**Collaborative palletizing cell: product brief**

**Who needs it**
- Small packing halls still stack cartons by hand. They want a ready-built cell: a six-axis collaborative arm that takes cartons from a short conveyor and stacks them on two pallets.
- One pallet is changed while the other fills.

**The work**
- Cartons: 320 × 220 × 195 mm nominal, up to 16 kg, closed on top.
- Arm rating: 20 kg at the tool flange.
- Stacks up to 2,000 mm high, pallet included, with no more than 6 mm between cartons.
- At least 6 cartons a minute with nobody near.

**What it must fit**
- Nestable plastic pallets, 860 × 860 × 125 mm, moved by pallet truck.
- Packing line delivering at 490 mm above the floor, short side first, anywhere across a 440 mm lane.
- Tool flange to ISO 9409-1-50-4-M6.
- 230 V single phase, 3 kW at most. Compressed air at 6 bar.

**Limits**
- Floor area: 3.6 × 2.0 m, pallets included.
- Mass: 450 kg at most, without pallets and cartons.
- Dry indoor hall, 5 to 40 °C, cardboard dust.

**Safety**
- Slows to 250 mm/s when a person comes near. Stop and slow-down functions to PL d, category 3 (ISO 13849-1).
- Losing power or air must drop neither the arm nor a carton.

**Business**
- 200 cells a year.
- Works cost: €18,000 or less per cell.
- We are a mid-sized automation builder with machining, sheet-metal, welding, painting and electronics assembly. Regional suppliers cover every common casting method, forging, plastics moulding and printing, extrusion, gear cutting, heat treatment and standard drive parts.

# The design

## Two metres of stack beside a 1.5 m arm

The farthest carton centre lies about 1,076 mm from the column axis, and the near edge of the stack only 346 mm. The wrist works 270 mm above the carton's top, so it must travel from 590 mm (first layer) to 2,270 mm.

I take arm links of 845 and 680 mm, which reach 1,525 mm. After the arm's sideways offset, the far carton is 1,064 mm out.

| Question | Option | At the brief's limit | Result |
|---|---|---|---|
| Height | Fixed base, shoulder at 1,155 mm | √(1,064² + 1,115²) = 1,541 mm, beyond the arm's reach | Out |
| | Fixed base, shoulder at 1,705 mm | The first layer also needs 1,541 mm | Out |
| | Fixed base, shoulder at 1,600 mm | √(1,064² + 1,010²) = 1,467 mm, within reach | Fallback: elbow lower over a full stack |
| | 550 mm lift | Elbow stays about 440 mm above a full stack | Chosen |
| Joints | One size throughout | Wrist grows from about 7 to 26 kg: 19 × 9.81 × 1.525 = 284 N m more on J2 | Out |
| | Six sizes | 200 of each pattern a year | Out on cost |
| | Three sizes, two of each | 400 of each a year | Chosen |
| Grip | Side clamps | Need more than 6 mm between cartons | Out |
| | Suction from above | Needs only the closed top | Chosen |

The conveyor stands in front and a pallet on each side, open to the rear for the truck. Floor rails slide out of the front beam and widen the stance. Floor anchors replace ballast, which the mass limit rules out.

## What each joint must turn

The gripper weighs about 3.8 kg: bars 1.7, their covers 0.3, spacer 0.6, plate 0.4, cups and fittings 0.8. With a 16 kg carton the flange carries 19.8 kg; the sums for J1 to J4 take the full 20. Arm masses are estimates.

| Axis | Need (J2 to J4 held still) | Rated / peak |
|---|---|---|
| J1 | 69 kg m² × 7 rad/s² = 483 N m | 586 / 841 |
| J2 | 560 N m at 1,400 mm from J1; 598 N m at full stretch | 586 / 841 |
| J3 | 19.4 kg m × 9.81 = 190 N m | 281 / 459 |
| J4 | 23.6 kg × 9.81 × 0.13 m = 30 N m | 281 / 459 |
| J5 | 16 kg × 5 m/s² × 0.367 m = 29 N m, plus about 4 for the gripper and 8 for a carton 50 mm off centre | 64 / 107 |
| J6 | Inertia only, tool down | 64 / 107 |

Strain wave gears give this in one hollow stage. The shoulder motor's 5 N m × 161 × 0.75 gives 604 N m, and 3,300 rpm / 161 gives 123°/s. The next gear down is rated 281 N m, too little for J2. Each gear brings its own crossed-roller bearing.

Links join by a spigot and 12 radial screws. On the large joint, 841 N m / 0.073 m / 12 = 960 N of shear per M6. The upper arm is a 100 × 5 mm aluminium tube.

## A lift that holds without its belt

The column is a 200 × 200 × 5 mm tube on four size 30 guide blocks. With the arm at full stretch, 598 N m / 0.135 m / 2 is about 2.2 kN per block. The screw stands on the column's axis, so the column's own weight adds almost nothing.

Column, arm and load weigh about 130 kg, or 1.3 kN. The 25 × 10 ball screw is sized for 2.5 kN: 2,500 × 0.010 / (2π × 0.9) = 4.4 N m, or 2.2 N m at the servo through the 2:1 belt.

A broken belt would make the servo's brake useless, so the screw has its own 5 N m brake. Holding 2.5 kN takes 4.0 N m. A toothed wheel on the screw lets the drive compare screw with servo and set both brakes.

Deck, mast, ribs and column head are machined flat while loose, then bolted. Only the carriage is milled after welding.

## Holding and finding the carton

24 cups of 36 mm at 40 kPa hold 24 × 1,018 mm² × 0.04 = 977 N. Lifting 16 kg at 5 m/s² takes 237 N, a quarter of that. Both bars must hold, though: on one alone the carton hangs 62 mm off-centre and can peel away as it is lifted. So the controller lifts only while both bars' vacuum switches report suction, and sets the carton down as soon as one weakens. The switches must trip while their bar still holds; whether that leaves time enough is to be tested. The valve sucks without current, and non-return valves keep the vacuum without air.

A camera could find cartons anywhere in the lane, but a paddle and two fixed faces cost less. The carton needs 272 mm of push; the cylinder has 300. At 3.5 bar it pulls 0.35 × 378 mm² = 132 N, against 16 × 9.81 × 0.4 = 63 N of friction. Full line pressure would only squeeze a hand harder.

Rollers stand at 76.2 mm, six chain pitches, so a carton that is fully on the bed lies on at least four.

## Made 200 times a year

| Pieces | Material | Process, and what it asks |
|---|---|---|
| Joint housings, arm base, three link ends | A356 | Sand casting: housing walls 4 to 5 mm, stock at machined faces |
| Caps | PC-ABS | Injection moulding: 1° draft, 2.5 mm wall |
| Casings, adapter plates, flanges, wrist link end | 6061-T6 | Turning |
| Motor shafts; inner shafts | 42CrMo4; C45 | Turning, ground seats and seal tracks |
| Neck rings | Silicone | Cut from extruded tube |
| Vacuum bars | 6063-T6 | Extrusion: one section with screw ribs |
| Base, column, stand | S235 | Sawn tube and cut plate, welded |
| Cabinet, conveyor sides, guards | DC01 | Laser cutting and bending |
| Nut bracket, bearing block | 6061-T6 | Milling |
| Roller tubes; axles; sprockets | S235; C45; 450 HB wear steel | Turning; turning; plate cutting |
| Paddle, stop bar, chain guide | Acetal | Sawn bar, drilled |

The cost aim decides the housings: at 400 a year per size, die-casting tools would not pay back.

Gears, motors, brakes, bearings, encoder rings, guides, ball screw, servo, gearmotor, pneumatics, controller and power supplies are bought; drive and safety boards are assembled in-house. The two larger gears need a slim flange made to order, which costs lead time.

## Wires inside, air outside

Power and bus run from board to board through the hollow joints, with 15 mm of bore in the four larger and 8 mm in the wrist. Air and the valve's cable run outside, so a hose is changed without opening a joint. The conduit has 1,460 mm free for J1 and J2 and 975 mm for J3 and J4. A hanging loop feeds the moving column.

## Building it and getting back in

1. Weld and paint the frames, then bolt mast and ribs to the deck.
2. Lower the finished column onto its four pillars. Add servo and belt.
3. Fit the wired electrical panel and lower the cabinet over it.
4. Build each joint on the bench, then the arm from its base outward.
5. Add the leak-tested gripper, then the conveyor.

The gripper comes off by four screws. The rear panel carries no wires. For a belt change, an M16 screw moved from deck to mast props the column, and the belt slips out under the pulleys.

## Against the brief

| Target | Verdict |
|---|---|
| 20 kg at the flange | Within J2's rating with the tool down to 1,400 mm from J1 (560 N m, held still), but by only 4% and on estimated masses: the arm is to be weighed. Missed at full stretch: 598 N m against 586 rated, though below peak. The controller keeps the tool down and within 1,400 mm, or closer if the arm proves heavier, and must fit its acceleration there into the 281 N m left below peak. Whether a rating that ends at 1,400 mm is enough for you is still to be asked; if not, J2 needs a larger gear and motor |
| 16 kg cartons | Met on calculated masses: 16 + 3.8 = 19.8 kg at the flange. That takes 3 mm side walls in the vacuum bars and a plate no longer than the bars need: with 10 mm walls and a longer plate the gripper would weigh 5 kg, and miss by 1 kg. J2 needs about 470 N m over the pallets when held still, within its rating, and about 470 × 14.81 / 9.81 = 710 N m when lifting at 5 m/s², below its peak |
| 2,000 mm stack | Reach met: √(1,064² + 565²) = 1,205 mm with the lift up, of 1,525 mm; the hose loops' clearance beside a full stack is to be tested |
| 6 mm gaps | Planned at 4 mm between cartons of 318 × 218 mm, as drawn, which leaves 2 mm between nominal ones; to be tested |
| 6 cartons a minute | Estimated 8 s a cycle with a scanner plugged in; to be tested. Missed without one: 2 × 1.4 m for the farthest carton at 0.25 m/s takes 11 s |
| Pallets; one changed while the other fills | Met: each draws out to the rear, and the arm works on at 250 mm/s |
| 490 mm line, 440 mm lane | Met: 490 mm high, 490 mm between guide and open paddle |
| Tool flange | Met: bolt circle, recess and dowel lie in a 63 mm face. The joint behind it is 90 mm across, too wide for the standard, so the flange steps down over its last 10 mm, below the tool socket |
| 3 kW | Met as continuous load: 12.7 A × 230 V = 2.9 kW. Not shown for bursts: the arm's fuse passes 60 A × 48 V = 2.9 kW for 4 s, and the other loads can add 1.7 kW. The controller must cap the total; how is to be worked out |
| 6 bar air | Met for the pusher, which runs at 3.5 bar; that the ejectors draw 40 kPa at the end of their hose is to be tested |
| 3.6 × 2.0 m | Met: 3.20 × 1.78 m |
| 450 kg | Met by estimate, 380 kg |
| PL d, 250 mm/s | Slow-down near people missed as supplied: the scanner's socket is fitted, but no scanner, and without one the arm stays at 250 mm/s. Every cell must ship with safety scanners; their number, their price and how they share the one socket are to be worked out. PL d to be calculated for each safety function, then tested; category 3 is missed at the pusher, as the pusher's air dump has only one channel: it needs a second dump valve on the other stop channel, both monitored. Its place on the deck, and how the safety board feeds it and reads both back, are to be worked out |
| Nothing drops | Brakes on lift and joints, non-return valves; to be tested |
| Dust, 5 to 40 °C | Joint seals, a felt wiper round the column, and a fan that blows in through a filter mat; blowing outward, it would draw dust in round the deck. The other vents have no filters and let the air out. Sealing and cooling are to be tested |
| €18,000 | Not costed, and the safety scanners add to it; all parts are to be priced before release. Served by three joint sizes, sand castings, bent sheet and fixed stops |

Two more weak spots stay open. Near the ends of a full turn the hoses and wires bend and twist hard, so work belongs in the middle of each range; a flexing test must set how far each joint may turn. J5 can also swing the gripper into the forearm, and the model still lets it turn 360° each way. The controller must limit its angle, which is yet to be worked out.

The safety scanners and the pusher's second dump valve aren't in the model that follows yet. The cell can't be released to you before it has both.

design.py (build123d, millimetres) builds the pieces and their assembly, and ends with product, the parts list, where each made piece names the folder of its shop programs. Its other words: bodies: what moves as one, the first standing still; joins: how the copies of a body hold; joints: a tree, each at 0 in the pose drawn; stops: copies that meet at the end of a range; couples: gears, screws, belts and cables; order: each copy with the way it comes from, and how far; show: about six seconds of the product at work; yearly: how many are made in a year; spec: the ratings, loads, sizes and flows of such a product; drives: what moves each axis; tools: tool points with their payload; harnesses: wires and cables with their ends, holds and runs, cut to length. Part 1 of 6:

FILE: design.py
"""Collaborative palletizing cell: a six-axis 20 kg arm with a vacuum gripper on a lifting column, a roller conveyor and two pallet stations."""
import functools
import math
from collections import defaultdict, namedtuple
from types import SimpleNamespace

from build123d import *


X, Y, Z = Vector(1, 0, 0), Vector(0, 1, 0), Vector(0, 0, 1)
LEAD = -0.5  # in an outline, a third number is a corner's radius; a negative one is a chamfer
SLIP, BOND, PRESS, K5 = 0.06, 0.1, 0.08, 0.01  # on diameter: play of a pilot and of a bonded seat, interference in plastic and under a bearing

# ---------------------------------------------------------------- sizes: arm
ARM_BASE_Z, SHOULDER_HEIGHT, UPPER_ARM, FOREARM = 970, 185, 845, 680
UPPER_ARM_ANGLE, FOREARM_ANGLE = 63.8, -45.3  # above level
SHOULDER_SWING, ELBOW_SWING = 125, 160  # each way from upright or straight, until the upper arm meets the cabinet and the forearm the shoulder
BASE_D, BASE_T, BASE_PCD, BASE_BOLTS = 200, 14, 182, 8
BASE_GLAND_Z, BASE_GLAND_ANGLES = 38, (-108, -76)
BASE_CLIP_Z, BASE_CLIP_ANGLE, BASE_CLIP_RISE = 45, 4, 30
UPPER_TUBE = SimpleNamespace(d=100, wall=5, seat=91, start=226, length=446, m=5, screw=10, count=8)
FORE_TUBE = SimpleNamespace(d=82, wall=4, seat=75, start=213, length=364, m=4, screw=10, count=8)
TUBE_SPIGOT, TUBE_SCREW_AT, CONE_WALL = 40, 10, 6
RING_SCREWS = 12  # in each screw circle of a joint; class 12.9, set with threadlocker like all screws on what moves
BAND_W, BAND_T, BAND_BOSS, CONDUIT_D, HOLDER_REACH = 16, 0.8, 6, 21, 14
CAST_STOCK, CAP_WALL, CAP_GAP, CAP_DRAFT = 2.5, 2.5, 1, 1
CAP_LUG_X, CAP_LUG_H, CAP_LUG_T, CAP_SCREW_PITCH, CAP_SCREW_Z = (-31, -7), 12, 6, 12, 7.5  # two lugs on the larger housings' rims take the cap's flanks
PIN_PRESS = 0.02  # the interference of a diamond pin's shank in its reamed hole
NECK_RING_T = 1  # a flat ring lies flush over each circle of radial screws
BOARD_T, CAP_POST, BEARING_W, SEAL_W, LINER_STEP = 1.6, 25, 7, 5, 0.4
PILOT_H, PILOT_PLAY, SPRING_ROOM, SPRING_T = 3, 0.04, 1.5, 0.4  # the output flange's rim round the gear, and the motor bearings' wave spring
RING_H, RING_SCREW_Z, RING_SCREW_L = 9.6, (1.5, 6.5), 4  # the encoder rings and their M2 set screws
RING_NUT_H, RING_NUT_NOSE, RING_NUT_PITCH = 5, 1.5, 0.75  # it clamps the outer ring of the motor shaft's front bearing
SNAP_RING, SNAP_GROOVE = (2.3, 1.5), (0.5, 1.55)  # the type SW snap ring before that bearing's inner ring, and its groove: radial and axial sizes
CAM_WEB, CAM_PILOT, SHAFT_FLANGE_T, GROUND_PLAY = 4, 2.5, 3, 0.02  # the wave generator's hub, and the inner shaft's flange and ground seats
BOARD_BULGE, BRIDGE_X, BRIDGE_W, BRIDGE_SLOT, PAD_T = 18, (-56, -43, -34), 40, 18, 1  # the larger drives' transistors lie over an aluminium bridge
MOUNT_H, CLIP_HEIGHT, BULKHEAD = 5, 22, (-14, 16)  # a tie mount's saddle, the wire clips above their board, a bulkhead fitting's two ends

# What lies behind the motor: brake, encoder rings, cable bore and drive board
ARM_REAR = SimpleNamespace(name="Arm", drive="Arm", bearing=(35, 47), shaft_bore=26, brake_seat=34, flats=32, ring_seat=31, brake_d=74, brake_h=23, brake_pcd=64, brake_nm=5,
                           m=4, brake_screw=25, post_r=48, tube=(24, 20), motor_ring=(65, 50), output_ring=45, board=(108, 24), bridged=True, grommet=15)
SHOULDER_REAR = SimpleNamespace(**vars(ARM_REAR) | dict(drive="Shoulder", brake_d=84, brake_pcd=74, brake_nm=7.5))
WRIST_REAR = SimpleNamespace(name="Wrist", drive="Wrist", bearing=(20, 32), shaft_bore=15, brake_seat=19.5, flats=18, ring_seat=17.5, brake_d=46, brake_h=18, brake_pcd=39, brake_nm=1,
                             m=3, brake_screw=20, post_r=32, tube=(14, 11), motor_ring=(56, 41), output_ring=34, board=(80, 16), bridged=False, grommet=8)


def joint_size(**sizes):
    """One size of joint module. z runs along its axis from the neck's centre line toward the cap; the neck points along +x."""
    j = SimpleNamespace(**sizes)
    j.r, j.mouth, j.waist = j.d / 2, j.gear_d + 1, (j.d - j.cap_w) / 2
    j.ring_seat, j.ring_w = j.neck_d - 2 * NECK_RING_T, j.spigot - 1
    j.z_shoulder = -j.front - 1  # where the next link stops on the output flange
    j.z_spline = j.z_shoulder + j.collar
    j.z_roller = j.z_spline + j.spline_h
    j.z_brim = j.z_roller + j.roller_h
    j.z_adapter = j.z_brim + j.brim
    j.z_casing = j.z_adapter + j.plate
    j.z_seat = j.z_casing + j.plate
    j.z_room = j.z_seat + j.bulkhead
    j.z_stator = j.z_casing + 3
    j.z_wall = j.z_stator + j.stator_h + 2
    j.z_brake = j.z_wall + 10
    j.z_rings = j.z_brake + j.rear.brake_h + 1
    j.z_board = j.z_rings + 11
    j.z_boss = j.z_board + BOARD_T + CAP_POST
    j.z_cam = j.z_spline + SEAL_W + CAM_WEB + 4.5
    j.z_nut = j.z_casing + 2 - RING_NUT_H
    j.z_bearing = j.z_nut - BEARING_W
    j.nut_d, j.inner_seal = j.bearing[1] + 3, j.cam_pcd + 7
    return j


# The first two lines of each size are its outside; the others are gear, bearings and motor
LARGE = joint_size(name="Large", d=170, bulge=32, front=96, top=104, cap_w=154, cap_edge=13, cap_low=36, cap_high=89, wall=5,
                   neck=108, neck_d=160, blend=6, spigot_d=146, spigot=20, spigot_wall=14, link_m=6, link_screw=20,
                   gear_size=40, ratio=160, gear_d=160, gear_pcd=148, spline_d=134, spline_pcd=120, cup_d=102, brim_pilot=126, m=6, gear_screw=55, flange_screw=40,
                   collar=9, cord=3, spline_h=18, roller_h=26, brim=4, plate=6, bulkhead=18,
                   bearing=(50, 65), cam_pcd=40, casing_d=130, stator_d=115, stator_h=45, rotor_d=70, rotor_seat=57, lead_r=48, lead_hole=16, torque=5, rpm=3300, amps=30, rear=SHOULDER_REAR)
MEDIUM = joint_size(name="Medium", d=142, bulge=28, front=82, top=96, cap_w=128, cap_edge=12, cap_low=32, cap_high=78, wall=4.5,
                    neck=92, neck_d=132, blend=9, spigot_d=120, spigot=18, spigot_wall=10, link_m=5, link_screw=16,
                    gear_size=32, ratio=120, gear_d=132, gear_pcd=122, spline_d=110, spline_pcd=97, cup_d=82, brim_pilot=102, m=5, gear_screw=45, flange_screw=35,
                    collar=9, cord=3, spline_h=15, roller_h=22, brim=4, plate=5, bulkhead=15,
                    bearing=(40, 52), cam_pcd=33, casing_d=106, stator_d=94, stator_h=37, rotor_d=56, rotor_seat=44, lead_r=39.5, lead_hole=12.5, torque=3.1, rpm=3700, amps=21, rear=ARM_REAR)
SMALL = joint_size(name="Small", d=100, bulge=16, front=60, top=84, cap_w=100, cap_edge=10, cap_low=32, cap_high=71, wall=4,
                   neck=69, neck_d=90, blend=7, spigot_d=80, spigot=14, spigot_wall=10, link_m=4, link_screw=12,
                   gear_size=20, ratio=100, gear_d=90, gear_pcd=83, spline_d=72, spline_pcd=63, cup_d=52, brim_pilot=66, m=3, gear_screw=35, flange_screw=25,
                   collar=6, cord=2, spline_h=11, roller_h=16, brim=3, plate=4, bulkhead=10,
                   bearing=(30, 42), cam_pcd=23, casing_d=73, stator_d=68, stator_h=25, rotor_d=44, rotor_seat=33, lead_r=25.9, lead_hole=6, torque=0.95, rpm=3100, amps=5.5, rear=WRIST_REAR)
BASE_H = SHOULDER_HEIGHT + LARGE.z_shoulder

# ---------------------------------------------------------------- sizes: gripper, from the tool flange's step downward
TOOL_FLANGE_H, TOOL_SOCKET_Z, TOOL_STEP = 30, 7.5, 10  # the flange's face lies a step lower, and the spacer begins there
TOOL_PCD, TOOL_PILOT, TOOL_FACE_D = 50, 31.5, 63  # ISO 9409-1-50-4-M6
SPACER_H, SPACER_FOOT, SPACER_PCD, SPACER_FLANGE = 88, 90, 76, 12
GRIP_SCREW_Y = (-38, -22, 22, 38)  # in the gap between the bars, so that the whole gripper comes off by these four
GRIP_PLATE = (220, 150, 5)
BAR_W, BAR_H, BAR_L, BAR_X, BAR_ROOF, BAR_FLOOR, BAR_SIDE = 96, 44, 190, 62, 8, 6, 3  # outside the ribs the roof is as thin as the sides
BAR_SCREWS, COVER_SCREW_X, COVER_T, BAR_GASKET, BAR_RIB = (34, 60), 17, 6, 1, 10
CUP_D, CUP_H, CUP_PITCH, CUP_ROWS, CUP_ROW_PITCH = 36, 42, 37, 4, 48
EJECTOR_Y, TEE_Y, BAR_PLUG_Y = -52, 65, 84
G18, G14 = (9.728, 0.907), (13.157, 1.337)  # ISO 228 G1/8 and G1/4: diameter, pitch

# ---------------------------------------------------------------- sizes: base, lift and cabinet
RAIL_SPAN, RAIL, RAIL_IN, RAIL_FOOT_X = 3200, 50, 230, 1558
BEAM, BEAM_WALL, BEAM_CORNER, BEAM_Z = 60, 4, 6, 83
FRONT_BEAM_L, FRONT_BEAM_Y, BEAM_FOOT_X, RAIL_SCREW_X = 1060, -276, 492, (315, 500)
REAR_BEAM_L, REAR_BEAM_Y, REAR_FOOT_X, SILL_X = 600, 560, 265, 160
FOOT_D, FOOT_STUD_TOP, LEVELLING, BOSS_D, BOSS_H, BOSS_HOLE = 72, 75, 8, 28, 16, 22
DISH_D, DISH_STUD_TOP = (66, 105), 56  # the beams' feet end below the sliding rails
SLEEVE_D, SLEEVE_L, WELD_NUT_H, PALLET_GUIDE_T = 20, 64, 6.5, 10
PLINTH_L, PLINTH_Y = 660, -195
ANCHOR_Y, ANCHOR_SLOT, TIE_X, BRACKET_W, BRACKET_T = 150, 14, 218, 40, 4  # the anchor brackets stand beside the sills
CAB_W, CAB_FRONT, CAB_REAR, CAB_TOP, CAB_T, CAB_RETURN, CAB_LIP = 390, -190, 430, 963, 2, 25, 20
WINDOW_W, WINDOW_Z, PANEL_GAP, LEDGE, LEDGE_T, LAMP_X = 350, (197, 903), 3, 24, 3, 135
LAMP_D, LAMP_BEZEL, LAMP_H, BUZZER_FLATS, BUZZER_BODY, BUZZER_COWL = 40, 15, 34, 36, 24, 14
COLUMN, COLUMN_WALL, COLUMN_CORNER, STROKE = 200, 5, 10, 550
MAST_T, GRIND, FACING = 20, 0.3, 1  # deck, mast and head are cut from one plate, milled or ground flat while loose, and then bolted
DECK_T, HEAD_T = MAST_T - FACING, MAST_T - GRIND
SOLE_T, SOLE_BUFFER, COLLAR_T, COLLAR_PCD, HEAD_BORE, DECK_GAP = 10, 50, 15, 172, 130, 3
CARRIAGE_T, CARRIAGE_Z, BLOCK_Z, BLOCK_HOLES, BUFFER = 15, (153, 375), (200, 335), 40, 20
GUIDE_X, GUIDE_W, GUIDE_RAIL_H, GUIDE_H, GUIDE_Z, GUIDE_L, GUIDE_PITCH = 132, 28, 26, 45, 140, 800, 80  # size 30 profile rails
MAST_W, MAST_ARCH, SEAT_DEPTH, RIB_X, RIB_T = 330, (110, 262), 3, 90, 16
SCREW_D, SCREW_LEAD, SCREW_TOP, NUT_D, NUT_BORE, NUT_PCD, SUPPORT_D, SUPPORT_PCD = 25, 10, 900, 40, 42, 51, 57, 70
BEARING_BLOCK, PILLARS, PILLAR_D, PILLAR_H = (160, 90, 36), (132, 62), 25, 65  # the screw's bearing stands over its pulley
NUT_ARM, NUT_EARS, NUT_BRACKET_H, NUT_FILLET, NUT_WAY = 64, (128, 15), 50, 11, 86  # the bracket, and its sawn hole in the column
SERVO_Y, SERVO_PILOT, SERVO_PCD, PULLEY_D, PULLEY_GAP, BELT_W = 227, 70, 90, (76, 38), 9, 15  # the belt slips out through the gap under the pulleys
SERVO, SERVO_PLATE, SERVO_POST, BELT_TAKE_UP, TOP_STOP_T, RISER_T = 80, (134, 84, 8), 40, (-8, 4), 12, 5
PULSE_D, PULSE_T, PULSE_TEETH, PULSE_GAP, BELT_SENSOR_L, BELT_SENSOR_NOSE = (90, 66), 6, 8, 1, 40, 15
SCREW_BRAKE_D, SCREW_BRAKE_H, SCREW_BRAKE_PCD, PROP_AT, PROP_PARKED = 84, 23, 72, (-65, 670), (0, -160)
PARKED_HEIGHT = 42  # the service screw waits in the deck with its plain shank above the thread
PANEL_W, PANEL_Y, PANEL_Z, PANEL_T, DIN_Z, DIN_L = 330, 274, (170, 930), 3, (320, 560, 800), (264, 154)
LOOP_X, LOOP_Z, RISER_Y, COLUMN_ENTRY = 132, (550, 267), -90, (10, 345)  # the hanging cable loop's fixed and moving ends
DUCT, DUCT_SLOT, DUCT_PITCH, DUCT_Z, DUCT_X, DUCT_L = 40, 11, 15, (210, 435, 690), -155, (266, 540)
MANIFOLD_AT, DUMP_VALVE_X, EARTH_AT, STUD_COLLAR = (100, 355), -15, (152, 255), 8
AIR_UNIT_AT, AIR_UNIT_W, AIR_UNIT_D, AIR_DRAIN = Vector(-70, REAR_BEAM_Y - BEAM / 2 - BRACKET_T, 250), 90, 40, Vector(22, -20, -97)  # behind the cabinet
LUG_T, LUG_REACH, LUG_HOLE = 3, 24, 14  # the cabinet stands on four lugs, whose holes leave it 3 of play each way
DECK_Z = BEAM_Z + BEAM / 2
DECK_TOP = DECK_Z + DECK_T
SOLE_Z, PULLEY_Z, SERVO_Z = DECK_TOP + SOLE_BUFFER, DECK_TOP + PULLEY_GAP + 12, DECK_TOP + SERVO_POST + SERVO_PLATE[2]
PULSE_Z, PILLAR_TOP = PULLEY_Z + 12, DECK_TOP + PILLAR_H
SUPPORT_Z = PILLAR_TOP + BEARING_BLOCK[2]
NUT_Z = SUPPORT_Z + 50
CAB_Y, CAB_L = (CAB_FRONT + CAB_REAR) / 2, CAB_REAR - CAB_FRONT
CARRIAGE_Y = COLUMN / 2 + CARRIAGE_T
SEAT_Y = CARRIAGE_Y - SEAT_DEPTH
GUIDE_Y = SEAT_Y + GUIDE_H
MAST_Y = GUIDE_Y - GRIND
MAST_TOP = CARRIAGE_Z[1] + STROKE + BUFFER
BUFFER_AT = [(x, CARRIAGE_Y - 2) for x in (-60, 60)]
SOLE_BUFFER_AT = [(x, y) for x in (-70, 70) for y in (-73, 73)]
LIMIT_Z = (CARRIAGE_Z[0] + 8, CARRIAGE_Z[1] + STROKE - 8)  # the sensors slow the lift to a creep before each buffer
LIMIT_X, SENSOR_NOSE = 72, MAST_Y - CARRIAGE_Y - 2
SAFETY_BOARD, SAFETY_HOLES, SAFETY_AT = (110, 90), (100, 80), (-70, 800)

# ---------------------------------------------------------------- sizes: conveyor
LEG, LEG_WALL, LEG_X, LEG_Y, LEG_Z, LEG_PLATE, FOOT_PLATE = 40, 2, 305, (-1045, -370), (45, 365), 10, 16
BRACE_Z = DECK_Z + BRACKET_T + LEG / 2
BED_Y, SIDE_T, LEFT_X, RIGHT_X, GUIDE_TOP, RIGHT_TOP = (-1082, -325), 3, -310, 327, 570, 519
LEFT_LIP_X, LEFT_FOOT_X, RIGHT_FOOT_X = -333, -277, 270
ROLLER_D, ROLLER_Z, ROLLER_FIRST, ROLLER_PITCH, ROLLERS, ROLLER_X = 38, 471, -1048, 76.2, 10, (-306, 296)
SPROCKET_TEETH, CHAIN_PITCH, CHAIN_ROLLER, SPROCKET_TIP, SPROCKET_T, SPROCKET_BORE = 13, 12.7, 8.6, 58, 6, 36  # ISO 606 08B
GEARMOTOR_AT, GEARMOTOR_PCD, GEARHEAD_L, MOTOR_PLATE_T = (-930, 324), 104, 44, 8  # for a chain of 130 links
IDLER_AT, IDLER_BEARING, IDLER_HUB = (-867, 340), (10, 26, 12), 34  # it wraps the chain 120 degrees round the motor's sprocket
IDLER_BOSS_D, IDLER_BOSS_HOLE = 18, 15
MOTOR_BLOCK, MOTOR_BLOCK_Z, CHAIN_TAKE_UP, CHAIN_GUIDE = (60, 110, 40), 405, 12, (45, 15)
GUARD_X, GUARD_Z, GUARD_T = 267, (470, 522), 1.5
MEMBER, MEMBER_Z = 30, 427
MOTOR_COVER_X, MOTOR_COVER_Z = (107, 266), 268
STOP_Z, STOP_FOOT, SENSOR_AT, SWITCH_AT = (497, 577), 445, (112, 532), (-990, 537)
STOP_BAR_W, STOP_BAR_H, STOP_BAR_Z = 25, 15, 563.5  # the cartons meet this bar, and slide along it clear of the sensor and its lead
PICK_SENSOR, PICK_SENSOR_AT, PICK_EYE_D = (12, 42, 24), (-385, 530), 10  # it looks along the bar through a hole in the guide
PUSHER_X, PUSHER_W, PUSHER_H, PUSHER_STROKE, PADDLE_X = (-556, -145), 130, 60, 300, 180
PADDLE, PADDLE_Z, FORK_T, PRONG_W = (22, 280, 55), 528, 6, 31  # the prongs leave less than 4 to the rollers, too little for a fingertip
CYLINDER, PISTON_SWITCH = (380, 92, 42), (26, 9, 6)
ROLLER_Y = [ROLLER_FIRST + k * ROLLER_PITCH for k in range(ROLLERS)]
MEMBER_Y = [ROLLER_Y[k] + ROLLER_PITCH / 2 for k in (0, 4)]
PUSHER_Y = ROLLER_Y[7] + ROLLER_PITCH / 2
PADDLE_Y = BED_Y[1] - STOP_BAR_W - PADDLE[1] / 2
CYLINDER_Z = LEG_Z[1] - SIDE_T - CYLINDER[2] / 2
CYLINDER_X = PUSHER_X[1] - 10

# ---------------------------------------------------------------- sizes: what the cell works on
PALLET, PALLET_H, PALLET_X, PALLET_FRONT = 860, 125, 765, FRONT_BEAM_Y + BEAM / 2
GUIDE_EDGE, PALLET_SENSOR_Y = PALLET_X - PALLET / 2 - 2, -178
CARTON, CARTON_GAP, STACK_X, STACK_FRONT = (318, 218, 195), 4, (-1152, 346), -210

# ---------------------------------------------------------------- features
PITCH = {2: 0.4, 3: 0.5, 4: 0.7, 5: 0.8, 6: 1, 8: 1.25, 10: 1.5, 12: 1.75, 16: 2}
CLEARANCE = {3: 3.4, 4: 4.5, 5: 5.5, 6: 6.6, 8: 9, 10: 11, 12: 13.5, 16: 17.5}
CAP_HEAD = {3: (5.5, 2.5), 4: (7, 3), 5: (8.5, 4), 6: (10, 5), 8: (13, 6), 10: (16, 8), 16: (24, 14)}  # ISO 4762: head, key
RIVET_NUT = {4: (6, 10.5), 5: (7, 12), 8: (11, 16)}  # with small countersunk head: hole, length
SINK, SUNK = 2.24, 0.4  # ISO 10642 head in diameters, and how far it lies under the face
Drilling = namedtuple("Drilling", "at along d depth thread pitch sink recess reamed blind", defaults=(0, 0, 0, None, False, False))
Folded = namedtuple("Folded", "plane line t length")  # a sheet's middle line in a plane, drawn out along the plane's normal
Section = namedtuple("Section", "axis centre w h wall r start end")  # a length of stock; w and h lie along the next two axes


def polar(r, angle, z=0.0):
    return Vector(r * math.cos(math.radians(angle)), r * math.sin(math.radians(angle)), z)


def circle_of(d, count, z, start=None):
    """Even points on a pitch circle; they straddle the x axis unless a first angle is given."""
    return [polar(d / 2, (180 / count if start is None else start) + k * 360 / count, z) for k in range(count)]


def corners(w, h):
    return [(u * w / 2, v * h / 2) for u in (-1, 1) for v in (-1, 1)]


def plain(points, along, d, depth, **more):
    return [Drilling(Vector(p), along, d, depth, **more) for p in points]


def clear(points, along, m, depth, **more):
    return plain(points, along, CLEARANCE[m], depth, **more)


def tapped(points, along, m, thread, blind=False, pitch=None):
    """Tapped holes; a blind one is drilled three pitches deeper than its thread."""
    pitch = pitch or PITCH[m]
    return plain(points, along, m, thread + 3 * pitch * blind, thread=thread, pitch=pitch, blind=blind)


def nut_holes(points, along, m, depth):
    return plain(points, along, RIVET_NUT[m][0], depth)


def countersunk(points, along, m, depth):
    return clear(points, along, m, depth, sink=SINK * m + 2 * SUNK)


def radial(kind, d, count, z, *sizes, frame=Plane.XY, **more):
    """A ring of holes that point at the frame's z axis from the diameter d."""
    centre = frame.from_local_coords((0, 0, z))
    return [kind([p], (centre - p).normalized(), *sizes, **more)[0] for p in map(frame.from_local_coords, circle_of(d, count, z))]


def tap_drill(hole):
    return round((hole.d - hole.pitch) * 20) / 20


def outline(points, plane=Plane.XY):
    """A sketch through the points, with their corners rounded or chamfered."""
    with BuildSketch(plane) as shape:
        turning = sum(a[0] * b[1] - a[1] * b[0] for a, b in zip(points, [*points[1:], points[0]]))
        Polygon(*[p[:2] for p in points][::1 if turning > 0 else -1], align=None)
        for u, v, size in (p for p in points if len(p) > 2 and p[2]):
            corner = min(shape.vertices(), key=lambda c: math.hypot(c.X - u, c.Y - v))
            fillet(corner, size) if size > 0 else chamfer(corner, -size)
    return shape.sketch


def half_section(profile):
    return outline([(d / 2, *rest) for d, *rest in profile], Plane.XZ)


def turn(profile, mode=Mode.ADD):
    """Revolves a profile of (diameter, z) about z."""
    revolve(half_section(profile), Axis.Z, mode=mode)


def ring(outer, inner, z0, z1, edge=LEAD):
    return [(inner, z0, edge * bool(inner)), (outer, z0, edge), (outer, z1, edge), (inner, z1, edge * bool(inner))]


@functools.cache
def hole_shape(hole):
    """The room of a hole from z = 0 upward; a thread stands at its major diameter."""
    core, over = tap_drill(hole) if hole.blind and hole.thread else hole.d, 0 if hole.blind else 0.01
    mouth = [(hole.d, 0)]
    if hole.sink:
        mouth = [(hole.sink + 1, -0.5), (hole.d, (hole.sink - hole.d) / 2)]
    if hole.recess:
        mouth = [(hole.recess[0], 0), hole.recess, (hole.d, hole.recess[1])]
    step = [(hole.d, hole.thread), (core, hole.thread)] if core != hole.d else []
    with BuildPart() as room:
        turn([(0, mouth[0][1]), *mouth, *step, (core, hole.depth + over), (0, hole.depth + (over or 0.3 * core))])
    return room.part


def drill(holes):
    add([Plane(h.at, z_dir=h.along) * hole_shape(h._replace(at=None, along=None)) for h in holes], mode=Mode.SUBTRACT)


def block(x, y, z, r=0, axis=Axis.Z, mode=Mode.ADD):
    """A box between the pairs x, y and z, with its edges along the axis rounded."""
    solid = Solid.make_box(*(abs(b - a) for a, b in (x, y, z)), Plane((min(x), min(y), min(z))))
    add(solid.fillet(r, solid.edges().filter_by(axis)) if r else solid, mode=mode)


def rod(at, along, d, length, mode=Mode.ADD):
    add(Solid.make_cylinder(d / 2, length, Plane(at, z_dir=along)), mode=mode)


def hexagon(flats, z0, z1, mode=Mode.ADD):
    extrude(outline([tuple(p)[:2] for p in circle_of(flats / math.cos(math.pi / 6), 6, 0, 0)], Plane.XY.offset(z0)), z1 - z0, mode=mode)


def span(size, middle=0.0):
    return middle - size / 2, middle + size / 2


def across_x(x):
    """The sketch plane (y, z) at x; it faces +x."""
    return Plane.YZ.offset(x)


def across_y(y):
    """The sketch plane (x, z) at y; it faces -y."""
    return Plane.XZ.offset(-y)


def fold(sheet):
    """A sheet with square bends of one thickness inside radius."""
    line = [Vector(p) for p in sheet.line]
    ways = [(b - a).normalized() for a, b in zip(line, line[1:])]
    sides = {1: [], -1: []}
    for point, before, after in zip(line, [ways[0], *ways], [*ways, ways[-1]]):
        bend = round(before.cross(after).Z)
        for side, points in sides.items():
            corner = point + Z.cross(before + after if bend else before) * (side * sheet.t / 2)
            points.append((corner.X, corner.Y, abs(bend) * sheet.t * (1 if bend == side else 2)))
    extrude(outline(sides[1] + sides[-1][::-1], sheet.plane), sheet.length)


def stock(s):
    """A sawn length of box tube or bar."""
    along, across = {"X": (X, Y), "Y": (Y, Z), "Z": (Z, X)}[s.axis]
    with BuildSketch(Plane(Vector(s.centre) + along * s.start, across, along)) as section:
        RectangleRounded(s.w, s.h, s.r)
        if s.wall:
            RectangleRounded(s.w - 2 * s.wall, s.h - 2 * s.wall, s.r - s.wall, mode=Mode.SUBTRACT)
    extrude(section.sketch, s.end - s.start)


def turned(profile, holes=()):
    with BuildPart() as piece:
        turn(profile)
        if holes:
            drill(holes)
    return piece.part


def sawn(section, holes=()):
    with BuildPart() as piece:
        stock(section)
        if holes:
            drill(holes)
    return piece.part


def folded(sheet, holes=()):
    with BuildPart() as piece:
        fold(sheet)
        if holes:
            drill(holes)
    return piece.part


# ---------------------------------------------------------------- standard parts
def make_cap_screw(m, length):
    head, key = CAP_HEAD[m]
    with BuildPart() as screw:
        turn([(0, -length), (m, -length), (m, 0), (head, 0), (head, m), (0, m)])
        hexagon(key, 0.45 * m, m, Mode.SUBTRACT)
    return screw.part


def make_countersunk_screw(m, length):
    with BuildPart() as screw:
        turn([(0, -length), (m, -length), (m, (1 - SINK) * m / 2), (SINK * m, 0), (0, 0)])
        hexagon(0.65 * m, -0.4 * m, 0, Mode.SUBTRACT)
    return screw.part


def make_button_screw(m, length):
    head = (1.9 if m < 6 else 1.75) * m
    with BuildPart() as screw:
        turn([(0, -length), (m, -length), (m, 0), (head, 0), (head, 0.1 * m), (0.8 * head, 0.36 * m), (0.85 * m, 0.55 * m), (0, 0.55 * m)])
        hexagon(0.62 * m, 0.2 * m, 0.55 * m, Mode.SUBTRACT)
    return screw.part


def make_set_screw(m, length):
    with BuildPart() as screw:
        rod((0, 0, 0), -Z, m, length)
        hexagon(0.45 * m, -0.75 * m, 0, Mode.SUBTRACT)
    return screw.part


def make_nut(m, flats, height):
    with BuildPart() as nut:
        hexagon(flats, 0, height)
        rod((0, 0, 0), Z, m, height, Mode.SUBTRACT)
    return nut.part


def make_diamond_pin(d, length):
    """A round shank below z = 0; the head above bears on two lands across y, and is free along x."""
    with BuildPart() as pin:
        turn([(0, 0), (d - GROUND_PLAY, 0), (d - GROUND_PLAY, length / 2, -0.3), (0, length / 2)])
        extrude(outline([(0.36 * d, 0), (0, 0.7 * d), (-0.36 * d, 0), (0, -0.7 * d)]), length / 2, mode=Mode.INTERSECT)
        turn([(0, -length / 2), (d + PIN_PRESS, -length / 2, -0.3), (d + PIN_PRESS, 0), (0, 0)])
    return pin.part


def make_rivet_nut(m):
    """It is drawn without the bulge that setting raises behind the sheet"""
    d, length = RIVET_NUT[m]
    return turned(ring(d, m, -length, 0, 0))


def post_stud(m):
    return max(6, 1.5 * m)


def make_post(m, length):
    """A hexagon spacer with a stud below and a thread above."""
    with BuildPart() as post:
        hexagon(CAP_HEAD[m][0], 0, length)
        rod((0, 0, 0), -Z, m, post_stud(m))
        rod((0, 0, length), -Z, m, post_stud(m) + 2, Mode.SUBTRACT)
    return post.part


def raceway(bore, outside, width, play):
    """Where the balls run in the inner ring's groove."""
    land = bore + 0.32 * (outside - bore) + play
    return [(land, 4 * play), (land, width / 2 - 1.5), (land - 1.8, width / 2), (land, width / 2 + 1.5), (land, width - 4 * play)]


def make_inner_ring(bore, outside, width=BEARING_W):
    return turned([(bore, width, -0.3), (bore, 0, -0.3), *raceway(bore, outside, width, 0)])


def make_outer_ring(bore, outside, width=BEARING_W):
    """The outer ring with its balls and shields."""
    shield = outside - 0.32 * (outside - bore)
    return turned([(shield, 0.2), (shield, 0), (outside, 0, -0.3), (outside, width, -0.3), (shield, width), (shield, width - 0.2), *raceway(bore, outside, width, 0.05)[::-1]])


def make_o_ring(bore, cord):
    with BuildPart() as seal:
        Torus((bore + cord) / 2, cord / 2)
    return seal.part


def make_gland(m, bore):
    with BuildPart() as gland:
        turn([(0, -7), (m, -7), (m, 8), (m + 3, 8), (m + 3, 22, 5), (0, 22)])
        hexagon(m + 4, 0, 5)
        hexagon(m + 4, 8, 15)
        if bore:
            rod((0, 0, -7), Z, bore, 29, Mode.SUBTRACT)
    return gland.part


# ---------------------------------------------------------------- joint housings and caps
def oval(j, inset, z):
    """The cap's section: as long as the barrel with its bulge, and narrower by the waist."""
    with BuildSketch(Plane.XY.offset(z)) as section:
        with Locations((-j.bulge / 2, 0)):
            SlotOverall(j.d + j.bulge - 2 * inset, j.cap_w - 2 * inset)
    return section.sketch


def eased(z, start, full):
    """Rises smoothly from 0 at start to 1 at full."""
    t = min(max((z - start) / (full - start), 0), 1)
    return t ** 3 * (10 - 15 * t + 6 * t * t)


def barrel(j, inset, z0, z1):
    """The barrel between two heights: round at the output, swelling into the oval that takes the motor's leads, and drawn in behind the gear to the cap's width."""
    rows = 24
    with BuildPart() as body:
        for z in (z0 + (z1 - z0) * k / rows for k in range(rows + 1)):
            waist = j.waist * eased(z, j.z_room - 4, j.cap_low + 6)
            r, swell = j.r - inset - waist, waist + 1 + (j.bulge - 1) * eased(z, -j.front + 4 + inset / 2, -0.2 * j.front + inset / 2)
            with BuildSketch(Plane.XY.offset(z)):
                with BuildLine():
                    Line((-swell, -r), (waist, -r))
                    ThreePointArc((waist, -r), (waist + r, 0), (waist, r))
                    Line((waist, r), (-swell, r))
                    ThreePointArc((-swell, r), (-swell - r, 0), (-swell, -r))
                make_face()
        loft()
    return body.part


def cap_seam(j, lift=0.0, gap=0.0):
    """The seam between housing and cap, seen from the side: level over the bulge, then rising toward the neck; gap is square to both."""
    slope = (j.cap_high - j.cap_low) / (j.r - 3)
    x, z = 3 - gap * math.tan(math.atan(slope) / 2), j.cap_low + lift + gap
    return [(-3 * j.r, z), (x, z), (x + 2 * j.r, z + 2 * j.r * slope)]


def above_seam(j, lift=0.0, gap=0.0):
    seam = cap_seam(j, lift, gap)
    with BuildPart() as wedge:
        extrude(outline([*seam, (seam[-1][0], 3 * j.top), (seam[0][0], 3 * j.top)], Plane.XZ), 2 * j.r, both=True)
    return wedge.part


def neck_frame(j):
    """The neck's mouth; z points into it."""
    return Plane((j.neck, 0, 0), Z, -X)


def lug_sides(j):
    """The larger caps are screwed to a lug inside each flank; the wrist's sit on the drive board's spacers, as does the valve."""
    return () if j is SMALL else (-1, 1)


def lug_face(j):
    return j.cap_w / 2 - CAP_WALL - (CAP_LUG_H + 2) * math.tan(math.radians(CAP_DRAFT))


def cap_screw_holes(j):
    """They stand square to the cap's drafted flanks."""
    flank = j.cap_w / 2 - (CAP_SCREW_Z + 2) * math.tan(math.radians(CAP_DRAFT))
    return [clear([(x, side * flank, j.cap_low + CAP_SCREW_Z)], (Y * -side).rotate(Axis.X, side * CAP_DRAFT), 3, CAP_WALL)[0]
            for side in lug_sides(j) for x in span(CAP_SCREW_PITCH, sum(CAP_LUG_X) / 2)]


def housing_skin(j, more=0.0):
    """The housing's outside as one solid; more lengthens it at its three machined ends."""
    with BuildPart() as skin:
        add(barrel(j, 0, -j.front - 10, j.top + 10))
        add(Solid.make_cylinder(j.neck_d / 2, j.neck + more - 5, Plane((5, 0, 0), -Z, X)))
        fillet([e for e in skin.edges() if 10 < e.center().X < j.r + 1 and abs(e.center().Z) < j.neck_d / 2 + 1 and e.geom_type != GeomType.LINE], j.blend)
        nose = -j.front - more
        turn([(0, nose), (j.d - 4, nose), (j.d - 4, -j.front + 1), (j.d + 6, -j.front + 15), (3 * j.d, -j.front + 15 - j.d), (0, -j.front + 15 - j.d)], Mode.SUBTRACT)
        add(above_seam(j, more), mode=Mode.SUBTRACT)
    return skin.part


def housing_room(j, more=1.0):
    """What the casting's core leaves hollow; a bulkhead between the gear's room and the motor's carries the gear"""
    socket, throat = j.spigot_d - 2 * CAST_STOCK, j.neck_d - 2 * j.wall  # behind its socket the neck is cored out to the barrel's wall
    with BuildPart() as room:
        add(neck_frame(j) * turned([(0, -more), (socket, -more), (socket, j.spigot - 1.5), (throat, j.spigot + 2), (throat, j.neck - 12), (0, j.neck - 12)]))
        rod((0, 0, j.z_room + 0.5), -Z, j.d, j.front, Mode.SUBTRACT)
        add(barrel(j, j.wall, j.z_room, j.cap_high + more))
        add(barrel(j, j.r - j.mouth / 2 + CAST_STOCK, -j.front + 12, j.z_seat - CAST_STOCK))
        rod((0, 0, -j.front - more), Z, j.mouth - 2 * CAST_STOCK - 0.6, more + 14)
        rod((0, 0, j.z_seat - 10), Z, j.casing_d - 2 * CAST_STOCK, j.bulkhead + 12)
        for side in lug_sides(j):  # the pads from which the cap's lugs are milled
            with BuildSketch(Plane((sum(CAP_LUG_X) / 2, side * (lug_face(j) - CAP_LUG_T), j.cap_low + 3), X, Y * side)):
                RectangleRounded(CAP_LUG_X[1] - CAP_LUG_X[0] + 2 * CAST_STOCK, 2 * CAP_LUG_H, 3)
            extrude(amount=2 * CAP_LUG_T, taper=-3, mode=Mode.SUBTRACT)
    return room.part


def socket_holes(j, frame=Plane.XY):
    """Countersunk holes round a socket whose mouth is the frame's origin."""
    return radial(countersunk, j.ring_seat, RING_SCREWS, j.spigot / 2, j.link_m, (j.ring_seat - j.spigot_d) / 2 + 1, frame=frame)


def socket_rim(j, z):
    """In a profile, the outside of a socket whose mouth looks up at z, with the seat of its neck ring."""
    return [(j.neck_d, z - j.ring_w), (j.ring_seat, z - j.ring_w), (j.ring_seat, z, LEAD)]


def make_neck_ring(j):
    """It keeps dust from the screws' heads, and is drawn as it sits, a little stretched."""
    return turned(ring(j.neck_d, j.ring_seat, 0, j.ring_w, 0))


def spigot_holes(j, z, blind=False):
    return radial(tapped, j.spigot_d, RING_SCREWS, z, j.link_m, j.link_screw + 2 - (j.ring_seat - j.spigot_d) / 2, blind=blind)


def housing_holes(j):
    return (socket_holes(j, neck_frame(j)) + tapped(circle_of(j.gear_pcd, RING_SCREWS, j.z_seat), Z, j.m, j.bulkhead + 0.5)
            + [tapped([h.at + h.along * CAP_WALL], h.along, 3, CAP_LUG_T + 0.5)[0] for h in cap_screw_holes(j)])


def make_housing(j):
    with BuildPart() as housing:
        add(housing_skin(j))
        add(housing_room(j), mode=Mode.SUBTRACT)
        turn([(0, -j.front - 1), (j.mouth + 3, -j.front - 1), (j.mouth, -j.front + 0.5), (j.mouth, j.z_seat), (j.casing_d, j.z_seat), (j.casing_d, j.z_room + 3), (0, j.z_room + 3)], Mode.SUBTRACT)
        add(neck_frame(j) * turned([(0, -1), (j.spigot_d + 3, -1), (j.spigot_d, 0.5), (j.spigot_d, j.spigot + 1), (0, j.spigot + 1)]), mode=Mode.SUBTRACT)
        add(neck_frame(j) * turned(ring(j.neck_d + 8, j.ring_seat, -1, j.ring_w, 0)), mode=Mode.SUBTRACT)
        for side in lug_sides(j):
            block(CAP_LUG_X, (side * (lug_face(j) - CAP_LUG_T), side * lug_face(j)), (j.cap_low, j.cap_low + CAP_LUG_H))
        drill(housing_holes(j))
    return housing.part


def posts_at(j, z):
    return circle_of(2 * j.rear.post_r, 3, z, 0)


def cap_body(j, inset):
    with BuildPart() as body:
        extrude(oval(j, inset, j.cap_low - 2), j.top - inset - j.cap_low + 2, taper=CAP_DRAFT)
        fillet(body.edges().group_by(Axis.Z)[-1], j.cap_edge - inset)
    return body.part


def wells_at(j):
    return [] if lug_sides(j) else posts_at(j, j.z_boss)


def cap_room(j):
    """The cap's inside, round its screw wells if it has any."""
    well = CAP_HEAD[j.rear.m][0] + 5.5
    with BuildPart() as room:
        add(cap_body(j, CAP_WALL))
        for at in wells_at(j):
            with Locations(at):
                Cone(well / 2, well / 2 + 0.5, 20, align=(Align.CENTER, Align.CENTER, Align.MIN), mode=Mode.SUBTRACT)
    return room.part


def cap_wells(j):
    well, hole = CAP_HEAD[j.rear.m][0] + 1.5, CLEARANCE[j.rear.m]
    pin = turned([(0, 0), (hole, 0), (hole, CAP_WALL), (well, CAP_WALL), (well + 1, 20), (0, 20)])
    return [Pos(p) * pin for p in wells_at(j)]


def make_cap(j):
    with BuildPart() as cap:
        add(cap_body(j, 0))
        add([cap_room(j), *cap_wells(j)], mode=Mode.SUBTRACT)
        add(above_seam(j, gap=CAP_GAP), mode=Mode.INTERSECT)
        if lug_sides(j):
            drill(cap_screw_holes(j))
    return cap.part


def make_cap_gasket(j):
    """Foam tape along the rim, squeezed by the cap."""
    with BuildPart() as tape:
        extrude(oval(j, 0.5, j.cap_low - 2), j.top)
        extrude(oval(j, CAP_WALL, j.cap_low - 2), j.top, mode=Mode.SUBTRACT)
        extrude(outline(cap_seam(j) + cap_seam(j, gap=1.5 * CAP_GAP)[::-1], Plane.XZ), j.d, both=True, mode=Mode.INTERSECT)
    return tape.part


# ---------------------------------------------------------------- inside a joint: made pieces
def gear_holes(j, z, depth):
    return clear(circle_of(j.gear_pcd, RING_SCREWS, z), Z, j.m, depth)


BRIDGE_H = LARGE.z_board - LARGE.z_brake - 0.8 * PAD_T
BRIDGE_HOLES = clear([(-47, side * 14.5, BRIDGE_H) for side in (-1, 1)], -Z, 3, BRIDGE_H, recess=(6, BRIDGE_H - 24))


def make_heat_bridge():
    """It stands astride the motor's leads and takes the transistors' heat to the motor casing; its shelf reaches over the brake."""
    back, foot, shelf = BRIDGE_X
    with BuildPart() as bridge:
        block((back, shelf), span(BRIDGE_W), (0, BRIDGE_H))
        block((foot, shelf), span(BRIDGE_W), (0, ARM_REAR.brake_h + 1), mode=Mode.SUBTRACT)
        block((back, shelf), span(BRIDGE_SLOT), (0, ARM_REAR.brake_h + 1), mode=Mode.SUBTRACT)
        drill(BRIDGE_HOLES)
    return bridge.part


def make_gap_pad():
    with BuildPart() as pad:
        block(BRIDGE_X[::2], span(BRIDGE_W), (BRIDGE_H, BRIDGE_H + PAD_T))
    return pad.part


def motor_casing_profile(j):
    seat, stack_end, floor = j.rear.bearing[1], j.z_wall - 7, j.z_wall + BEARING_W + SPRING_ROOM
    return [(j.stator_d, j.z_casing, LEAD), (j.gear_d, j.z_casing, LEAD), (j.gear_d, j.z_seat, LEAD), (j.casing_d - SLIP, j.z_seat), (j.casing_d - SLIP, j.z_brake, -1),
            (seat - 5, j.z_brake), (seat - 5, floor), (seat, floor), (seat, j.z_wall, LEAD),
            (j.stator_d - 2, j.z_wall), (j.stator_d - 2, stack_end), (j.stator_d, stack_end)]


def motor_casing_holes(j):
    return (clear(circle_of(j.gear_pcd, RING_SCREWS, j.z_seat), -Z, j.m, j.plate) + tapped(circle_of(j.rear.brake_pcd, 3, j.z_brake, 30), -Z, j.rear.m, 10)
            + tapped(posts_at(j, j.z_brake), -Z, j.rear.m, 7, blind=True) + plain([(-j.lead_r, 0, j.z_brake)], -Z, j.lead_hole, 10)
            + tapped([(h.at.X, h.at.Y, j.z_brake) for h in BRIDGE_HOLES], -Z, 3, 7, blind=True) * j.rear.bridged)


def make_motor_casing(j):
    return turned(motor_casing_profile(j), motor_casing_holes(j))


def adapter_plate_profile(j, threaded=True):
    """The front bearing's outer ring lies between its shoulder and the ring nut, and takes the wave generator's thrust both ways."""
    seat, back, nose, core = j.bearing[1], j.z_casing + 2, j.z_bearing - 2 - SEAL_W, j.nut_d - RING_NUT_PITCH
    run_out = j.z_nut + 1.6 * RING_NUT_PITCH
    mouth = [(j.nut_d, back), (j.nut_d, run_out), (core, run_out)] if threaded else [(core, back, -RING_NUT_PITCH / 2)]
    return [(seat - 2, nose, LEAD), (seat + 5, nose, LEAD), (seat + 5, j.z_adapter - 1.5), (j.brim_pilot - SLIP, j.z_adapter - 1.5, LEAD), (j.brim_pilot - SLIP, j.z_adapter),
            (j.gear_d, j.z_adapter, LEAD), (j.gear_d, j.z_casing, LEAD), (j.stator_d - SLIP, j.z_casing), (j.stator_d - SLIP, back, LEAD),
            *mouth, (core, j.z_nut), (seat, j.z_nut, LEAD), (seat, j.z_bearing), (seat - 4, j.z_bearing), (seat - 4, nose + SEAL_W), (seat - 2, nose + SEAL_W)]


def ring_nut_profile(j):
    """Its nose bears on the bearing's outer ring only; it is set with threadlocker."""
    seat = j.bearing[1]
    return [(seat - 7, 0.5), (seat - 3.5, 0.5), (seat - 3.5, 0), (seat - 0.5, 0), (seat - 0.5, RING_NUT_NOSE), (j.nut_d, RING_NUT_NOSE, LEAD), (j.nut_d, RING_NUT_H, LEAD), (seat - 7, RING_NUT_H, -0.3)]


def spanner_holes(j):
    return plain(circle_of(j.bearing[1] - 2.4, 4, RING_NUT_H), -Z, 2, 2.2, blind=True)


def make_ring_nut(j):
    return turned(ring_nut_profile(j), spanner_holes(j))


def brim_groove(j):
    """The O-ring's groove under the flexspline's brim: middle diameter, width, depth."""
    return j.brim_pilot + 6.5, 2, 1.15


def make_adapter_plate(j):
    middle, width, depth = brim_groove(j)
    with BuildPart() as plate:
        turn(adapter_plate_profile(j))
        turn(ring(middle + width, middle - width, j.z_adapter, j.z_adapter + depth, 0), Mode.SUBTRACT)
        drill(gear_holes(j, j.z_adapter, j.plate))
    return plate.part


def motor_shaft_profile(j):
    front, rear, r = j.bearing[0] + K5, j.rear.bearing[0] + K5, j.rear
    return [(r.shaft_bore, j.z_cam, LEAD), (front, j.z_cam, LEAD), (front, j.z_nut), (front + 3, j.z_nut), (front + 3, j.z_casing + 4),
            (j.rotor_seat + 4, j.z_casing + 4), (j.rotor_seat + 4, j.z_stator + 5), (j.rotor_seat - BOND, j.z_stator + 5), (j.rotor_seat - BOND, j.z_wall - 5, LEAD),
            (rear + 3, j.z_wall - 5), (rear + 3, j.z_wall), (rear, j.z_wall), (rear, j.z_brake - 1), (r.brake_seat - SLIP, j.z_brake), (r.brake_seat - SLIP, j.z_rings, -0.3),
            (r.ring_seat - SLIP, j.z_rings), (r.ring_seat - SLIP, j.z_rings + 3, -0.3), (r.shaft_bore, j.z_rings + 3)]


def motor_shaft_holes(j):
    return tapped(circle_of(j.cam_pcd, 4, j.z_cam), Z, 3, 7, blind=True)


def snap_groove(j):
    """The snap ring's groove in the motor shaft: root diameter, middle, width."""
    depth, width = SNAP_GROOVE
    return j.bearing[0] - 2 * depth, j.z_bearing - SNAP_RING[1] + width / 2, width


def make_motor_shaft(j):
    root, middle, width = snap_groove(j)
    with BuildPart() as shaft:
        turn(motor_shaft_profile(j))
        turn(ring(j.d, root, *span(width, middle), 0), Mode.SUBTRACT)
        for side in (-1, 1):  # two flats drive the brake's hub
            block(span(j.d), (side * (j.rear.flats - SLIP) / 2, side * j.r), (j.z_brake + 2, j.z_rings + 4), mode=Mode.SUBTRACT)
        drill(motor_shaft_holes(j))
    return shaft.part


def dust_groove(j):
    """The dust seal's groove in the output flange: root diameter, middle, width."""
    return j.mouth - 1.7 * j.cord, j.z_shoulder + j.collar / 2 + 0.4, 1.3 * j.cord


def output_flange_profile(j):
    tip, web, hollow, seat = j.z_shoulder - j.spigot, j.z_spline - 10, j.spline_pcd - CAP_HEAD[j.m][0] - 10, j.rear.tube[0] + 1
    return [(hollow, tip, LEAD), (j.spigot_d - SLIP, tip, -1), (j.spigot_d - SLIP, j.z_shoulder), (j.neck_d, j.z_shoulder, -0.3), (j.neck_d, j.z_spline + PILOT_H, -0.3),
            (j.spline_d, j.z_spline + PILOT_H, LEAD), (j.spline_d, j.z_spline), (seat, j.z_spline, -0.2), (seat, web, LEAD), (hollow, web, 2)]


def output_flange_holes(j):
    length, grip = j.spigot + j.collar, j.flange_screw - j.spline_h - 2 * j.m
    return (clear(circle_of(j.spline_pcd, RING_SCREWS, j.z_shoulder - j.spigot, 0), Z, j.m, length, recess=(CAP_HEAD[j.m][0] + 1, length - grip))
            + spigot_holes(j, j.z_shoulder - j.spigot / 2, blind=True))


def inner_shaft_threads(j):
    return tapped(circle_of(j.rear.tube[0] + 10, 4, j.z_spline - 10), Z, 3, 6, blind=True)

def clocking_hole(j, along, depth):
    """For the diamond pin between circular spline and output flange, which keeps the joint's zero and leaves the centring to the rim."""
    return plain(circle_of(j.spline_pcd, RING_SCREWS, j.z_spline)[:1], along, j.m, depth, reamed=True, blind=True)


def make_output_flange(j):
    root, middle, width = dust_groove(j)
    with BuildPart() as flange:
        turn(output_flange_profile(j))
        turn(ring(j.d, root, *span(width, middle), 0), Mode.SUBTRACT)
        drill(output_flange_holes(j) + inner_shaft_threads(j) + clocking_hole(j, -Z, j.m + 2))
    return flange.part


def inner_shaft_profile(j):
    """It brings the output's angle back to the encoder and keeps the wires off the motor shaft.

    Its flange is screwed to the output flange's face, which sets it square; that face, the pilot, the seal's track and the ring's seat are ground in one holding."""
    (d, bore), web = j.rear.tube, j.z_spline - 10
    seat, pilot, ring_seat = bore + LINER_STEP, d + 1 - GROUND_PLAY, d - 1 - GROUND_PLAY
    return [(bore, web - SHAFT_FLANGE_T, LEAD), (d + 18, web - SHAFT_FLANGE_T, -0.3), (d + 18, web, -0.3), (pilot, web), (pilot, j.z_spline - 1), (d, j.z_spline),
            (d, j.z_rings + 4), (ring_seat, j.z_rings + 4), (ring_seat, j.z_rings + 9, -0.2), (seat, j.z_rings + 9, -0.2), (seat, j.z_rings - 4), (bore, j.z_rings - 5)]


def inner_shaft_holes(j):
    return clear([h.at - Z * SHAFT_FLANGE_T for h in inner_shaft_threads(j)], Z, 3, SHAFT_FLANGE_T)


def make_inner_shaft(j):
    return turned(inner_shaft_profile(j), inner_shaft_holes(j))


def cable_liner_profile(rear):
    """Its lip lies under the drive board, so that it can't walk out."""
    bore = rear.tube[1]
    seat = bore + LINER_STEP + PRESS
    return [(bore - 2, -12, -0.3), (seat, -12, -0.3), (seat, 0), (rear.board[1] + 2, 0), (rear.board[1] + 2, 1), (bore + 2, 1), (bore + 2, 5, LEAD), (bore - 2, 5, 1.2)]


def make_cable_liner(rear):
    return turned(cable_liner_profile(rear))


def make_drive_board(rear):
    with BuildPart() as board:
        with BuildSketch():
            with Locations((-BOARD_BULGE / 2 * rear.bridged, 0)):
                SlotCenterToCenter(BOARD_BULGE, rear.board[0]) if rear.bridged else Circle(rear.board[0] / 2)
            Circle(rear.board[1] / 2, mode=Mode.SUBTRACT)
        extrude(amount=BOARD_T)
        drill(plain(circle_of(2 * rear.post_r, 3, 0, 0), Z, {3: 3.2, 4: 4.3}[rear.m], BOARD_T))
    return board.part


# ---------------------------------------------------------------- inside a joint: bought units
def make_flexspline(j):
    return turned([(j.cup_d - 2, j.z_spline + 1), (j.cup_d, j.z_spline + 1), (j.cup_d, j.z_brim), (j.gear_d, j.z_brim), (j.gear_d, j.z_adapter),
                   (j.brim_pilot, j.z_adapter, LEAD), (j.brim_pilot, j.z_brim + 1), (j.cup_d - 2, j.z_brim + 1)], gear_holes(j, j.z_brim, j.brim))


def make_circular_spline(j):
    return turned(ring(j.spline_d - PILOT_PLAY, j.cup_d + 0.2, j.z_spline, j.z_roller),
                  clear(circle_of(j.spline_pcd, RING_SCREWS, j.z_spline, 0), Z, j.m, j.spline_h) + clocking_hole(j, Z, j.m + 2))


def make_wave_generator(j):
    """The recess for its screws is also the seat of the seal that runs on the inner shaft."""
    front, back, hub, floor, rim = j.z_spline + 1, j.z_roller, j.bearing[0], j.z_cam - CAM_WEB, j.z_cam + CAM_PILOT
    collar = [(hub + 8, back), (hub + 8, rim)] * (rim > back)
    return turned([(j.inner_seal, front, LEAD), (j.cup_d - 2.1, front, LEAD), (j.cup_d - 2.1, back, LEAD), *collar, (hub + 0.04, max(back, rim), LEAD), (hub + 0.04, j.z_cam),
                   (j.rear.shaft_bore, j.z_cam), (j.rear.shaft_bore, floor), (j.inner_seal, floor)], clear(circle_of(j.cam_pcd, 4, floor), Z, 3, CAM_WEB))


def make_inner_seal(j):
    return turned(ring(j.inner_seal + 0.1, j.rear.tube[0], 0, SEAL_W))


def make_snap_ring(j):
    root, (height, width) = snap_groove(j)[0], SNAP_RING
    with BuildPart() as clip:
        turn(ring(root + 2 * height, root, -width, 0, 0))
        block((0, root), span(4), (-width, 0), mode=Mode.SUBTRACT)
    return clip.part


def make_roller_outer_ring(j):
    middle = j.z_roller + j.roller_h / 2
    race = [(j.spline_d + 0.1, middle + 2), (j.spline_d + 4.1, middle), (j.spline_d + 0.1, middle - 2)]
    return turned(ring(j.gear_d, j.spline_d + 0.1, j.z_roller + 2, j.z_brim) + race, gear_holes(j, j.z_roller + 2, j.roller_h))


def roller_ring_threads(j):
    return tapped(circle_of(j.spline_pcd, RING_SCREWS, j.z_roller, 0), Z, j.m, 2 * j.m + 3, blind=True)


def make_roller_inner_ring(j):
    middle, body = j.z_roller + j.roller_h / 2, ring(j.spline_d, j.cup_d + 3, j.z_roller, j.z_brim - 1.5)
    rollers = [(j.spline_d, middle - 2), (j.spline_d + 4, middle), (j.spline_d, middle + 2)]
    return turned(body[:2] + rollers + body[2:], roller_ring_threads(j))


def make_stator(j):
    """The laminated stack with its potted end windings."""
    d, bore, z0, z1 = j.stator_d - BOND, j.rotor_d + 1.2, j.z_stator, j.z_stator + j.stator_h
    return turned([(bore + 2, z0, -1), (d - 3, z0, -1), (d - 3, z0 + 5), (d, z0 + 5), (d, z1 - 5, LEAD), (d - 3, z1 - 5), (d - 3, z1, -1), (bore + 2, z1, -1),
                   (bore + 2, z1 - 5), (bore, z1 - 5), (bore, z0 + 5), (bore + 2, z0 + 5)])


def make_rotor(j):
    return turned(ring(j.rotor_d, j.rotor_seat, j.z_stator + 5, j.z_stator + j.stator_h - 5))


def make_wave_spring(rear):
    """Three waves press on the rear bearing's outer ring, which floats in its seat."""
    rise, outer = SPRING_ROOM + 0.2 - SPRING_T, rear.bearing[1] - 0.6
    with BuildPart() as spring:
        rims = [Edge.make_spline([polar(d / 2, a, rise * math.sin(math.radians(1.5 * a)) ** 2) for a in range(0, 360, 15)], periodic=True) for d in (outer, outer - 4)]
        add(Solid.extrude(Face.make_surface_from_curves(*rims), Z * SPRING_T))
    return spring.part


def brake_holes(rear):
    return clear(circle_of(rear.brake_pcd, 3, rear.brake_h, 30), -Z, rear.m, rear.brake_h, recess=(CAP_HEAD[rear.m][0] + 0.5, rear.m + 1))


def make_brake_body(rear):
    """Coil, springs, armature and end plate round the friction disc."""
    bore, room = rear.brake_seat + 6, rear.brake_pcd - rear.m - 2
    return turned(ring(rear.brake_d, bore, 0, rear.brake_h) + [(bore, 6.2), (room, 6.2), (room, 2.8), (bore, 2.8)], brake_holes(rear))


def make_brake_disc(rear):
    hub, disc = rear.brake_seat + 5, rear.brake_pcd - rear.m - 3
    with BuildPart() as rotor:
        turn([(0, 2), (hub, 2), (hub, 3), (disc, 3), (disc, 6), (hub, 6), (hub, rear.brake_h + 1), (0, rear.brake_h + 1)])
        with BuildSketch():
            Circle(rear.brake_seat / 2)
            Rectangle(hub, rear.flats, mode=Mode.INTERSECT)
        extrude(amount=rear.brake_h + 1, mode=Mode.SUBTRACT)
    return rotor.part


def ring_screw_holes(rear):
    """The threads for the set screws of the motor's ring and of the output's."""
    seats = (rear.ring_seat - SLIP, rear.tube[0] - 1 - GROUND_PLAY)
    return [tapped([(0, side * (d / 2 + RING_SCREW_L), z)], Y * -side, 2, RING_SCREW_L + 0.1)[0] for side, d, z in zip((-1, 1), seats, RING_SCREW_Z)]


def make_motor_encoder_ring(rear):
    outer, inner = rear.motor_ring
    holes = ring_screw_holes(rear)
    return turned([(rear.ring_seat, 0, -0.3), (outer, 0), (outer, RING_H), (inner, RING_H), (inner, 3), (rear.ring_seat, 3)],
                  [holes[0], *(plain([h.at], -h.along, 2.1, outer / 2)[0] for h in holes)])


def make_output_encoder_ring(rear):
    bore, step, hole = rear.tube[0] - 1, rear.board[1] + 4, ring_screw_holes(rear)[1]
    return turned([(bore, 4, -0.2), (rear.output_ring, 4, -0.2), (rear.output_ring, RING_H), (step, RING_H), (step, 9), (bore, 9)],
                  [hole, *plain([hole.at], -hole.along, 2.1, rear.output_ring / 2)])


def make_cable_grommet(rear):
    bore = rear.tube[1]
    return turned([(rear.grommet, -2, -1), (bore + 5, -2), (bore + 5, 0), (bore + 0.2, 0), (bore + 0.2, 6, LEAD), (rear.grommet, 6, -1)])


def clip_reach(m, bundle):
    return (CAP_HEAD[m][0] + bundle) / 2 + 1


def make_wire_clip(m, bundle):
    """A collar for a hexagon spacer, with a ring beside it for wires that run along x."""
    with BuildPart() as clip:
        hexagon(CAP_HEAD[m][0] + 2.4, -4, 4)
        rod((-2, clip_reach(m, bundle), 0), X, bundle + 1.8, 4)
        rod((-5, clip_reach(m, bundle), 0), X, bundle, 10, Mode.SUBTRACT)
        hexagon(CAP_HEAD[m][0], -4, 4, Mode.SUBTRACT)
    return clip.part


# ---------------------------------------------------------------- arm base and links
def arm_base_profile():
    j, bore = LARGE, LARGE.spigot_d - 2 * CAST_STOCK
    return [(bore, 0), (BASE_D, 0, LEAD), (BASE_D, BASE_T, 2), (j.neck_d + 3, BASE_T, 2), (j.neck_d, BASE_T + 8), *socket_rim(j, BASE_H),
            (j.spigot_d, BASE_H, LEAD), (j.spigot_d, BASE_H - j.spigot - 1), (bore, BASE_H - j.spigot - 1)]


BASE_SOCKET = Plane((0, 0, BASE_H), X, -Z)
BASE_DOWELS = circle_of(BASE_PCD, 2, 0, 0)
BASE_BOLT_HOLES = clear(circle_of(BASE_PCD, BASE_BOLTS, BASE_T), -Z, 8, BASE_T)
BASE_GLAND_HOLES = [tapped([polar(LARGE.neck_d / 2, a, BASE_GLAND_Z)], -polar(1, a), 20, 11, pitch=1.5)[0] for a in BASE_GLAND_ANGLES]
BASE_CLIP_HOLE = tapped([polar(LARGE.neck_d / 2, BASE_CLIP_ANGLE, BASE_CLIP_Z)], -polar(1, BASE_CLIP_ANGLE), 5, 11)
